**Product**
A large vacuum suction cup for robot and gantry grippers that handle glass, sheet metal and plastic panels. Gripper builders and small automation shops buy it singly from our catalogue and fit it themselves.

**Why**
Customers lift heavy panels, some straight from an oven or a cold store, and want one cup per lifting point.

**Performance**
- Hold 700 N at -0.7 bar; withstand -0.95 bar.
- Lift 35 kg in a slow, level lift with a safety factor of two.
- Take up 5 mm of height error and 2° of tilt without a separate joint.
- Enclose no more than 80 cm³ of air, so that a small ejector keeps up with the cycle.
- Pass air as freely as a 6 mm hose, also while gripping.
- Work from -30 to +180 °C in ordinary factory air.

**Fit**
- Mates with a G3/8 female port to ISO 228-1, with at least 11 mm of thread.
- The port has its own flat sealing ring, which needs a flat shoulder out to at least 18.5 mm diameter.
- Tightened with a common open spanner.
- The clear, smooth area on the work is 145 mm across.
- Height no more than 40 mm, port thread included.
- Mass no more than 250 g, since it rides on the arm.

**Volume and cost**
- 3,000 a year.
- Works cost no more than €18, with tooling written off over two years.

**Who makes it**
We are a mid-sized maker of vacuum components, with machining, sheet-metal work, rubber and plastics moulding, finishing and assembly. Regular suppliers provide castings, forgings, pressings, springs and plating.

**Design reasoning**

**What the cup must carry**

At -0.7 bar, 700 N needs 700 / 0.07 = 10,000 mm² of sealed area, a circle 113 mm across. The payload agrees: 35 kg × 9.81 × 2 = 687 N. The metal must survive the full circle of the lip at -0.95 bar. For a 125 mm lip that is 12,270 mm² × 0.095 MPa = 1,166 N.

**1. A 125 mm lip**

A 100 mm cup gives at most 550 N at -0.7 bar. A 160 mm cup doesn't fit the 145 mm clear area. At 125 mm, a seal on the inner edge of the rim's bead, 122 mm across, would give 818 N. The seal can therefore creep inward 4.6 mm all round before the force drops below 700 N.

**2. One flat lip, no bellows**

A bellows takes up more height, but a fold adding 10 mm of depth at 100 mm across adds 79 cm³, nearly the whole air allowance, and would make this cup 45.5 mm high. A single conical lip with 6 mm of travel covers the 5 mm. A tilt of 2° across 125 mm needs 4.4 mm. The cavity comes to about 71 cm³.

**3. Silicone, for both ends of the temperature range**

Nitrile rubber doesn't last at 180 °C, and common fluorocarbon grades stiffen well before -30 °C. Silicone of 60 Shore A covers both. It is translucent, so bubbles over the metal show at inspection.

**4. Keeping the seal out at the rim**

Under load the seal creeps inward, and the sealed area shrinks with it.
- The lip tapers from about 5 mm at the root to about 1.5 mm behind the rim: stiff where it carries, soft where it seals.
- A bead 1.5 mm high under the rim keeps the contact at the outside.
- The ceiling is 7.6 mm above the free lip. Three rings of ribs reach down to 6 mm and stop the work there. They also resist slip.
- Six channels 5 mm wide and 1.6 mm deep cross the ribs. Together they open 48 mm² before the load squeezes the ribs, against 38 mm² for the 7 mm bore.

**5. A thick aluminium disc inside the rubber**

Of the 700 N, 491 N falls within the circle of a 94.5 mm disc. The other 209 N reaches it through the rubber at its edge.

A flat 2 mm steel sheet would be thinner. At 1,166 N, half the disc is bent about its diameter by 333 N at 20 mm and 250 N at 30 mm, less the stud's 583 N at 4.7 mm, or 11 N m. Across 80 mm of 2 mm sheet that averages about 210 MPa. It is higher beside the central hole, so mild steel, which yields near 235 MPa, would bend there. At 3 mm it would average about 93 MPa but isn't shown to hold beside the hole, and would give the stud less than half the seat. It would weigh 165 g, about the same as the aluminium disc's 166 g. The aluminium disc, even counted as 7.5 mm thick throughout, averages 15 MPa. Even three times that beside the hole is far below the 190 MPa or so at which 5052-H32 yields, and below the 60% of it left at 180 °C.

The stud joint settles the thickness: 7.5 mm for the seat, which the knurl needs (section 7), and 1.7 mm for a recess that hides the joint's lower end. That makes 9.2 mm, from 10 mm plate with 0.8 mm skimmed off.

**6. Rubber that is bonded and also keyed**

At -0.95 bar the edge bond carries 500 N over π × 94.5 × 9.2 = 2,730 mm², or 0.18 MPa. Primer alone isn't shown to hold that, and heat and peeling attack a bond from its edges. A dovetail foot round the disc's rim holds the lip's root. A dovetail recess holds the rubber round the central mouth. The disc's outer edges are rounded so that they start no tears.

**7. A separate stud, fitted after moulding**

Disc and stud in one piece would need 95 mm bar 26.9 mm long: 515 g of metal for about 178 g of part. The cost aim decides against that. A screwed joint could loosen when a swinging panel twists the cup, and would need its own seal.

The stud is 6061-T6, turned from 19 mm hexagon bar. Its 14.03 mm spigot is pressed into a 14 H7 seat, and its tubular tail is flared into a countersink.
- **Pull:** the tail's wall has 41 mm², so 1,166 N gives 28 MPa. The flare bears on 27.5 mm² in plan, at 42 MPa. The countersink also presses the thin flare inward, at about 240 MPa if neither friction nor the tube above it helps. At 180 °C 6061-T6 yields below that, so a pull test at 1,166 N and 180 °C must prove the flare, or its wall must be thicker.
- **Twist:** even if all 1,166 N bore at the lip's edge, 62.5 mm out, the work would slip at 36 N m with friction of 0.5. A straight knurl 4.5 mm long gives 55 teeth × 0.2 × 4.5 mm × 190 MPa × 7 mm, about 66 N m at room temperature. At 180 °C the disc keeps about 60% of its yield, leaving about 40 N m. That is only about a tenth above 36 N m, on an assumed friction and a full bite, so a hot twist test must prove the knurl's length. A 3 mm knurl would allow a disc 1.5 mm thinner and a cup about 30 g lighter, but would hold only 26 N m at that heat.
- **Tightening:** the spanner turns the stud itself, so this torque never crosses the joint.
- **Leakage:** a neck 0.95 mm high seats on bare disc. The top skin is 1.2 mm thick, so the hexagon squeezes it by 0.25 mm and seals the joint.

**8. The port end**

The thread and its relief take 9 mm, inside the 11 mm port. The 18.8 mm collar stays within the 19 mm flats, so the sealing shoulder is a full circle. Seven millimetres of hexagon stand above the rubber for the spanner.

**9. Processes for 3,000 a year**

- **Cup body:** compression moulded over the disc in one cavity. At some ten minutes a cycle this is 500 press hours a year, so a costlier injection mould isn't needed. The side wall has 1° of draft. The mould parts at the upper edge of the rim, which keeps flash off the sealing face.
- **Disc:** laser-cut to its diameter, then its underside, keys and seat are turned in one chucking. Heights are set from the upper face, so plate tolerance doesn't reach the rubber skins.
- **Stud:** turned from both ends. The hexagon comes with the bar.

**Bought in**

Hexagon bar, 10 mm plate, silicone compound of at least 58 Shore A and silane primer. There are no cables or hoses on the cup; air runs through the stud.

**Making and assembly**

1. Turn and tumble the stud and disc; gauge the thread and the fit.
2. Mask the disc's seat and the bare faces round it. Blast, prime and bake.
3. Set the disc in the mould on a central boss and six 5 mm pins, with silicone below and above it. Cure.
4. Eject, trim the rim, peel flash off the unprimed faces and post-cure.
5. Support the disc through the 20 mm mouth. Press the stud in until its neck seats, then flare the tail at about 200 °C with a heated punch.
6. Inspect the flare and the rubber; test for leaks and pull-off force on glass.

In service, the user fits the port's ring and tightens by the hexagon. A worn lip means a new cup, because rubber and disc can't be parted.

**Check against the brief**

- **700 N at -0.7 bar:** to be tested. I estimate 709 to 736 N at 60 Shore. A batch at 55 Shore could fall to 696 N, so I buy only compound that measures at least 58, for about 704 N, which may cost more.
- **-0.95 bar:** met by the disc, as above; open for the flare until its hot pull test; the bond is to be tested.
- **35 kg, factor two:** needs 687 N, so it depends on the same pull test. The catalogue derates it to 23 kg at 5 m/s², and to just under 12 kg if the panel also stands upright with friction of 0.5.
- **Height error and tilt:** each met alone by geometry, 6 mm and 2.7°, but missed when both come in full at once: 2° of tilt fits only between about 2.2 and 3.8 mm of travel. Both at once need 5 + 4.4 = 9.4 mm of travel. Raising the 90 mm ceiling by the missing 3.4 mm adds at least 22 cm³ of air, which makes 93 cm³, so I ask the buyer: must one lift take up both in full? If so, a lip with 9.4 mm of travel within 80 cm³ has still to be worked out; the model below doesn't have it. Full travel takes an estimated 230 N, to be tested.
- **Air volume:** met, about 71 of 80 cm³.
- **Air passage:** met for the bore, 7 mm against the hose's 6 mm. The channels have 48 mm² until the load squeezes the ribs, so the flow while gripping is to be tested.
- **-30 to +180 °C:** within silicone's usual range; bond and joint to be tested hot and cold.
- **Port, shoulder and spanner:** met, G3/8, 18.8 mm (at least 18.5 mm) and 19 mm.
- **Clear area:** met free, at 125 mm of the 145 mm. The loaded lip should spread to about 130 mm, to be tested.
- **Height:** met, 35.5 mm of 40 mm.
- **Mass:** met, about 232 g of 250 g: 166 g of disc, 12 g of stud and 54 g of silicone.
- **€18:** not costed, so open until the works cost is worked out, with tooling spread over 6,000 cups. The laser-cut disc, separate stud and single-cavity mould serve it.

Trade-offs, and what stays open:
- The mould is cut at nominal size, so shrinkage should draw the free lip in to about 123.4 mm. If the seal moves in as far, 704 N falls to about 684 N, so the mould's lip must be enlarged before release, by about 1.6 mm, once the first cup is measured.
- Flaring stretches the tail's inner edge by about 12%, near the limit of 6061-T6, so every flare is inspected for cracks. A crack missed there could drop the panel, so the tail is flared at about 200 °C, where the alloy stretches half as far again; this takes a heated punch, and pull tests to prove it. Release waits for those tests, for the open sums and for the buyer's answer on height and tilt.
- Beyond the relief's radius, the sealing shoulder is flat for only 0.9 mm, so the port's ring must sit centrally.

design.py (build123d, millimetres) builds the pieces and their assembly, and ends with product, the parts list, where each made piece names the folder of its shop programs. Its other words: bodies: what moves as one, the first standing still; joins: how the copies of a body hold; joints: a tree, each at 0 in the pose drawn; holds_by: the pair that keeps a setting, or hand, or load; order: each copy with the way it comes from, and how far; show: about six seconds of the product at work; set: formed after fitting; flexes: a piece that bends as the hinge; part_of: the larger machine; in_place: wound, tied or threaded where it sits; yearly: how many are made in a year; spec: the ratings, loads, sizes and flows of such a product; turn: leaves its place by turning; tools: tool points with their payload.

FILE: design.py
"""Flat silicone vacuum suction cup, 125 mm, with a G3/8 stud."""

from math import atan, cos, degrees, radians, sin, tan

from build123d import *


# Cup body, with the free lip on z = 0
LIP_D = 125
RIM_H = 1.6
SEAL_LAND = 1.5  # foot of the sealing bead under the rim, which seals on its inner edge
BEAD_W = 2  # at its root; the bead keeps the seal out at the rim while the load pulls on the lip
BEAD_H = 1.5
BEAD_ROOT_R = 2  # the lip bends here
BODY_D = 102
BODY_TOP = 19
BODY_EDGE_R = 1
BODY_DRAFT = 1  # for the mould
ROOT_Z = 10.8  # where the lip's upper face meets the side wall
ROOT_R = 2.5
STROKE = 6  # rated travel of the lip, after which the work meets the support ribs
TOP_SKIN = 1.2  # silicone above the disc
UNDER_SKIN = 1  # silicone below the disc
CEILING_D = 90  # a thick lip root keeps the seal wide under vacuum; the cup encloses about 71 cm3
CEILING_R = 3
LAND_D = 17  # bare metal under the hexagon, on which the stud seats
MOUTH_D = 20  # opening in the silicone under the stud, with room for the riveting tool
RIB_RADII = (15, 28, 41)  # support ribs against slip
RIB_W = 3  # at the root
RIB_DRAFT = 20
CHANNELS = 6  # radial air channels through the ribs
CHANNEL_W = 5
SUPPORT_D = 5  # prints of the pins that carry the disc in the mould, one in each channel
SUPPORT_CIRCLE = 72

# Backing disc, with its upper face on z = 0
DISC_D = 94.5
PLATE_T = 10  # stock plate; the upper face stays as rolled
SKIM = 0.8  # off the underside, so that the plate's tolerance does not reach the mould
DISC_EDGE_R = 0.4  # so that no edge tears the silicone
FOOT_H = 3  # dovetail foot round the rim, which keys the lip's root and the lower skin
FOOT_R = 1
FOOT_NECK_H = 0.6  # straight root of the dovetail
RECESS_D = 24  # dovetail recess, which keys the silicone round the mouth
KEY_ANGLE = 35  # of both dovetails, from the axis
KEY_R = 0.4
SEAT_D = 14  # bored H7
SEAT_L = 7.5  # upper face to the floor of the recess; room for the knurl
SEAT_LEAD = 0.8
CONE_ANGLE = 30  # of the seat's lead-in and of the rivet's countersink, from the axis
RIVET_Z = -6.4  # +-0.05 on disc and stud; where the countersink begins

# Stud, with the shoulder that seats on the disc on z = 0
THREAD_D = 16.662  # G3/8 A to ISO 228-1, for a G3/8 port with its own flat sealing ring
THREAD_PITCH = 25.4 / 19
THREAD_L = 9  # end face to sealing shoulder
THREAD_LEAD = 1
RELIEF_D = 14.6  # under the thread's root
RELIEF_L = 2.7
RELIEF_R = 1.2
COLLAR_D = 18.8
COLLAR_H = 0.5
HEX_AF = 19  # spanner size, DIN 475
HEX_FREE = 7  # height above the silicone
HEX_CORNER_R = 0.5  # of the drawn bar
HEX_CHAMFER = 30  # lifts the lower corners clear of the silicone
HEX_TURN = 17.5
SQUEEZE = 0.25  # the hexagon clamps the edge of the top skin, which seals the riveted joint
NECK_PLAY = 0.2  # of the neck in the top skin, on the diameter
BORE_D = 7
BORE_BREAK = 0.2
PRESS = 0.03  # interference of the spigot's plain lands, which centre it in the disc
KNURL_START = 1.2  # straight knurl on the spigot, which locks it against turning
KNURL_L = 4.5  # holds the twist at 180 C, where the disc is softer
KNURL_PITCH = 0.8  # RAA 0.8 to DIN 82
KNURL_RISE = 0.2  # its crests stand this far proud and bite into the softer disc; drawn plain
SPIGOT_R = 0.4
TAIL_BORE = 12  # leaves the rivet tail a wall of 1 mm
TAIL_BORE_Z = -5.9  # where that wall begins
TAIL_POINT = 140  # the drill's point, which is the funnel of the air passage
FLARE_L = 1.2  # length of the tail that lies in the countersink; its end is free

DISC_T = PLATE_T - SKIM
DISC_TOP = BODY_TOP - TOP_SKIN
CEILING_Z = DISC_TOP - DISC_T - UNDER_SKIN
FOOT_NECK_D = DISC_D - 2 * (FOOT_H - FOOT_NECK_H) * tan(radians(KEY_ANGLE))
RECESS_H = DISC_T - SEAT_L
RECESS_FLOOR_D = RECESS_D + 2 * RECESS_H * tan(radians(KEY_ANGLE))
SEAT_LEAD_D = SEAT_D + 2 * SEAT_LEAD * tan(radians(CONE_ANGLE))
COUNTERSINK_D = SEAT_D + 2 * (SEAT_L + RIVET_Z) * tan(radians(CONE_ANGLE))
NECK_D = LAND_D - NECK_PLAY
NECK_H = TOP_SKIN - SQUEEZE
HEX_TOP = TOP_SKIN + HEX_FREE
SHOULDER_Z = HEX_TOP + COLLAR_H
STUD_TOP = SHOULDER_Z + THREAD_L
SPIGOT_D = SEAT_D + PRESS
TAIL_WALL = (SPIGOT_D - TAIL_BORE) / 2
FUNNEL_H = (TAIL_BORE - BORE_D) / 2 / tan(radians(TAIL_POINT / 2))
RELIEF_DEPTH = (THREAD_D - RELIEF_D) / 2
HEIGHT = DISC_TOP + STUD_TOP
TILT = round(degrees(atan(STROKE / LIP_D)), 1)  # one side of the lip free, the other at the end of its stroke

# Ratings
HOLDING_N = 700  # at -0.7 bar
VACUUM_BAR = 0.95
# The catalogue derates it: to 23 kg at 5 m/s2, and to just under 12 kg if the face also stands upright.
PAYLOAD_KG = 35
GRAMS = 232


def corner(sketch, r, z):
    """The corner of a half section that lies nearest to (r, z)."""
    return sketch.vertices().sort_by_distance((r, z, 0))[0]


def make_stud():
    """Hollow stud of hexagon bar: port thread above, knurled spigot with a tubular rivet below."""
    with BuildPart() as stud:
        # Hexagon, its lower corners chamfered
        with BuildSketch(Plane.XY.offset(NECK_H)) as bar:
            RegularPolygon(HEX_AF / 2, 6, major_radius=False)
            fillet(bar.vertices(), HEX_CORNER_R)
        extrude(amount=HEX_TOP - NECK_H)
        with BuildSketch(Plane.XZ):
            Polygon((COLLAR_D / 2, NECK_H), (COLLAR_D, NECK_H), (COLLAR_D, NECK_H + COLLAR_D / 2 * tan(radians(HEX_CHAMFER))), align=None)
        revolve(axis=Axis.Z, mode=Mode.SUBTRACT)

        # Sealing collar, relief and port thread
        with BuildSketch(Plane.XZ) as port:
            Polygon(
                (0, HEX_TOP),
                (COLLAR_D / 2, HEX_TOP),
                (COLLAR_D / 2, SHOULDER_Z),
                (RELIEF_D / 2, SHOULDER_Z),
                (RELIEF_D / 2, SHOULDER_Z + RELIEF_L - RELIEF_DEPTH),
                (THREAD_D / 2, SHOULDER_Z + RELIEF_L),
                (THREAD_D / 2, STUD_TOP - THREAD_LEAD),
                (THREAD_D / 2 - THREAD_LEAD, STUD_TOP),
                (0, STUD_TOP),
                align=None,
            )
            fillet(corner(port, RELIEF_D / 2, SHOULDER_Z), RELIEF_R)
        revolve(axis=Axis.Z)

        # Neck, which seats on the disc and limits the squeeze of the top skin, and spigot
        with BuildSketch(Plane.XZ) as spigot:
            Polygon(
                (0, NECK_H),
                (0, TAIL_BORE_Z),
                (SPIGOT_D / 2, TAIL_BORE_Z),
                (SPIGOT_D / 2, 0),
                (NECK_D / 2, 0),
                (NECK_D / 2, NECK_H),
                align=None,
            )
            fillet(corner(spigot, SPIGOT_D / 2, 0), SPIGOT_R)
        revolve(axis=Axis.Z)
        fillet(stud.edges().filter_by(GeomType.CIRCLE).filter_by(lambda edge: abs(edge.radius - NECK_D / 2) < 0.01).sort_by(Axis.Z)[-1], SPIGOT_R)

        # Tubular tail, flared into the disc's countersink
        cone = radians(CONE_ANGLE)
        end_r, end_z = SEAT_D / 2 + FLARE_L * sin(cone), RIVET_Z - FLARE_L * cos(cone)
        with BuildSketch(Plane.XZ):
            Polygon(
                (TAIL_BORE / 2, TAIL_BORE_Z),
                (TAIL_BORE / 2, RIVET_Z - TAIL_WALL * tan(cone / 2)),
                (end_r - TAIL_WALL * cos(cone), end_z - TAIL_WALL * sin(cone)),
                (end_r, end_z),
                (SPIGOT_D / 2, RIVET_Z - PRESS / 2 / tan(cone)),
                (SPIGOT_D / 2, TAIL_BORE_Z),
                align=None,
            )
        revolve(axis=Axis.Z)

        # Air passage
        with BuildSketch(Plane.XZ):
            Polygon(
                (0, TAIL_BORE_Z),
                (TAIL_BORE / 2, TAIL_BORE_Z),
                (BORE_D / 2, TAIL_BORE_Z + FUNNEL_H),
                (BORE_D / 2, STUD_TOP - BORE_BREAK),
                (BORE_D / 2 + BORE_BREAK, STUD_TOP),
                (0, STUD_TOP),
                align=None,
            )
        revolve(axis=Axis.Z, mode=Mode.SUBTRACT)
    return stud.part


def make_backing_disc():
    """Rigid disc, keyed and primed for the silicone, that carries the load to the stud."""
    with BuildPart() as disc:
        # Plate with a dovetail foot and a dovetail recess underneath
        with BuildSketch(Plane.XZ) as section:
            Polygon(
                (0, 0),
                (0, -SEAT_L),
                (RECESS_FLOOR_D / 2, -SEAT_L),
                (RECESS_D / 2, -DISC_T),
                (DISC_D / 2, -DISC_T),
                (FOOT_NECK_D / 2, FOOT_H - FOOT_NECK_H - DISC_T),
                (FOOT_NECK_D / 2, FOOT_H - DISC_T),
                (DISC_D / 2, FOOT_H - DISC_T),
                (DISC_D / 2, 0),
                align=None,
            )
            fillet([corner(section, DISC_D / 2, z) for z in (0, FOOT_H - DISC_T)], DISC_EDGE_R)
            fillet(corner(section, DISC_D / 2, -DISC_T), FOOT_R)
            fillet([corner(section, RECESS_D / 2, -DISC_T), corner(section, RECESS_FLOOR_D / 2, -SEAT_L)], KEY_R)
        revolve(axis=Axis.Z)

        # Seat for the spigot, with a lead-in above and the rivet's countersink below
        with BuildSketch(Plane.XZ):
            Polygon(
                (0, 0),
                (0, -SEAT_L),
                (COUNTERSINK_D / 2, -SEAT_L),
                (SEAT_D / 2, RIVET_Z),
                (SEAT_D / 2, -SEAT_LEAD),
                (SEAT_LEAD_D / 2, 0),
                align=None,
            )
        revolve(axis=Axis.Z, mode=Mode.SUBTRACT)
    return disc.part


def make_cup_skin():
    """Outer shape of the silicone, which the mould's two halves form."""
    with BuildPart() as skin:
        # Raised body and conical lip with its sealing bead
        top_r = BODY_D / 2 - (BODY_TOP - ROOT_Z) * tan(radians(BODY_DRAFT))
        with BuildSketch(Plane.XZ) as section:
            Polygon(
                (0, CEILING_Z),
                (CEILING_D / 2, CEILING_Z),
                (LIP_D / 2 - BEAD_W, BEAD_H),
                (LIP_D / 2 - SEAL_LAND, 0),
                (LIP_D / 2, 0),
                (LIP_D / 2, RIM_H),
                (BODY_D / 2, ROOT_Z),
                (top_r, BODY_TOP),
                (0, BODY_TOP),
                align=None,
            )
            fillet(corner(section, top_r, BODY_TOP), BODY_EDGE_R)
            fillet(corner(section, BODY_D / 2, ROOT_Z), ROOT_R)
            fillet(corner(section, CEILING_D / 2, CEILING_Z), CEILING_R)
            fillet(corner(section, LIP_D / 2 - BEAD_W, BEAD_H), BEAD_ROOT_R)
        revolve(axis=Axis.Z)

        # Support ribs, broken by channels that lead the air to the bore
        with BuildPart():
            with BuildSketch(Plane.XZ):
                with Locations(*[(r, CEILING_Z) for r in RIB_RADII]):
                    Trapezoid(RIB_W, CEILING_Z - STROKE, 90 - RIB_DRAFT, rotation=180, align=(Align.CENTER, Align.MIN))
            revolve(axis=Axis.Z)
            with BuildSketch():
                with PolarLocations(0, CHANNELS):
                    Rectangle(BODY_D / 2, CHANNEL_W, align=(Align.MIN, Align.CENTER))
            extrude(amount=CEILING_Z, mode=Mode.SUBTRACT)

        # Mouth of the air passage, up to the floor of the disc's recess, and the opening for the stud
        with BuildSketch(Plane.XY.offset(CEILING_Z)):
            Circle(MOUTH_D / 2)
        extrude(amount=UNDER_SKIN + RECESS_H, mode=Mode.SUBTRACT)
        Hole(LAND_D / 2)

        # Prints of the support pins
        with BuildSketch(Plane.XY.offset(CEILING_Z)):
            with PolarLocations(SUPPORT_CIRCLE / 2, CHANNELS):
                Circle(SUPPORT_D / 2)
        extrude(amount=UNDER_SKIN, mode=Mode.SUBTRACT)
    return skin.part


def make_cup_body():
    """Silicone body and lip, moulded round the disc before the stud goes in."""
    skin, disc = make_cup_skin(), make_backing_disc()
    with BuildPart() as cup:
        add(skin)
        with Locations((0, 0, DISC_TOP)):
            add(disc, mode=Mode.SUBTRACT)
    return cup.part


if __name__ == "__main__":
    stud, backing_disc, cup_body = make_stud(), make_backing_disc(), make_cup_body()
    assembly = Compound(children=[
        Location((0, 0, DISC_TOP), (0, 0, HEX_TURN)) * stud,  # Stud-1
        Location((0, 0, DISC_TOP), (0, 0, HEX_TURN)) * backing_disc,  # Backing disc-1
        Location((0, 0, 0), (0, 0, HEX_TURN)) * cup_body,  # Cup body-1
    ])

product = {
    "name": "Flat silicone vacuum suction cup, 125 mm, G3/8",
    "yearly": 3000,
    "part_of": "vacuum gripper",
    "pieces": {
        "Stud": {
            "folder": "stud", "material": "aluminium 6061-T6", "finish": "#a9a8ae aluminium", "set": True,
            "threads": [{"male": True, "d": THREAD_D, "pitch": THREAD_PITCH, "from": [0, 0, STUD_TOP], "to": [0, 0, SHOULDER_Z + RELIEF_L]}],
        },
        "Backing disc": {"folder": "backing_disc", "material": "aluminium 5052-H32", "finish": "#5e5b58 aluminium"},
        # VMQ, 60 Shore A, no batch below 58
        "Cup body": {"folder": "cup_body", "material": "silicone", "finish": "clear #f0d990 silicone"},
    },
    "bodies": {"rim": ["Cup body-1"], "head": ["Stud-1", "Backing disc-1"]},
    "joins": [
        ["Stud-1", "Backing disc-1", "press"],  # knurled
        ["Stud-1", "Backing disc-1", "stake"],  # tubular rivet
        ["Cup body-1", "Backing disc-1", "overmould"],  # bonded by the primer, and keyed in both dovetails
    ],
    # No drives: the vacuum draws the head down until the ribs meet the work, and the lip springs back
    "joints": [
        {
            "name": "lip", "type": "turn-slide", "on": "rim", "moves": "head", "at": [0, 0, STROKE / 2], "axis": [0, 0, -1], "about": [0, 1, 0],
            "range": {"slide": [0, STROKE], "turn": [-TILT, TILT]}, "flexes": "Cup body-1", "holds_by": "load",
        },
    ],
    "tools": [{"on": "Backing disc-1", "at": [0, 0, STROKE], "payload_kg": PAYLOAD_KG}],
    "order": [
        {"put": ["Backing disc-1"]},
        {"put": ["Cup body-1"], "in_place": "moulded"},
        {"put": ["Stud-1"], "from": [0, 0, 1], "travel": 2 * DISC_T},
    ],
    "show": [
        {"move": {"lip.slide": STROKE / 2, "lip.turn": TILT}, "seconds": 1},
        {"move": {"lip.turn": -TILT}, "seconds": 1.2},
        {"move": {"lip.slide": STROKE, "lip.turn": 0}, "seconds": 1.2},
        {"move": {"lip.slide": STROKE}, "seconds": 1.4},
        {"move": {"lip.slide": 0}, "seconds": 1.2},
    ],
    "spec": {
        "size": [LIP_D, LIP_D, HEIGHT],
        "grams": GRAMS,
        "mates": [["Stud-1", "G3/8"]],
        "loads": [{"on": "Stud-1", "newtons": HOLDING_N, "way": [0, 0, 1]}],
        # The only supply is vacuum through the bore: there are no cables, boards or sensors
        "flows": [{"of": "air", "bar": -VACUUM_BAR, "in": [0, 0, CEILING_Z], "out": [0, 0, HEIGHT - 1], "bore": BORE_D}],
    },
}
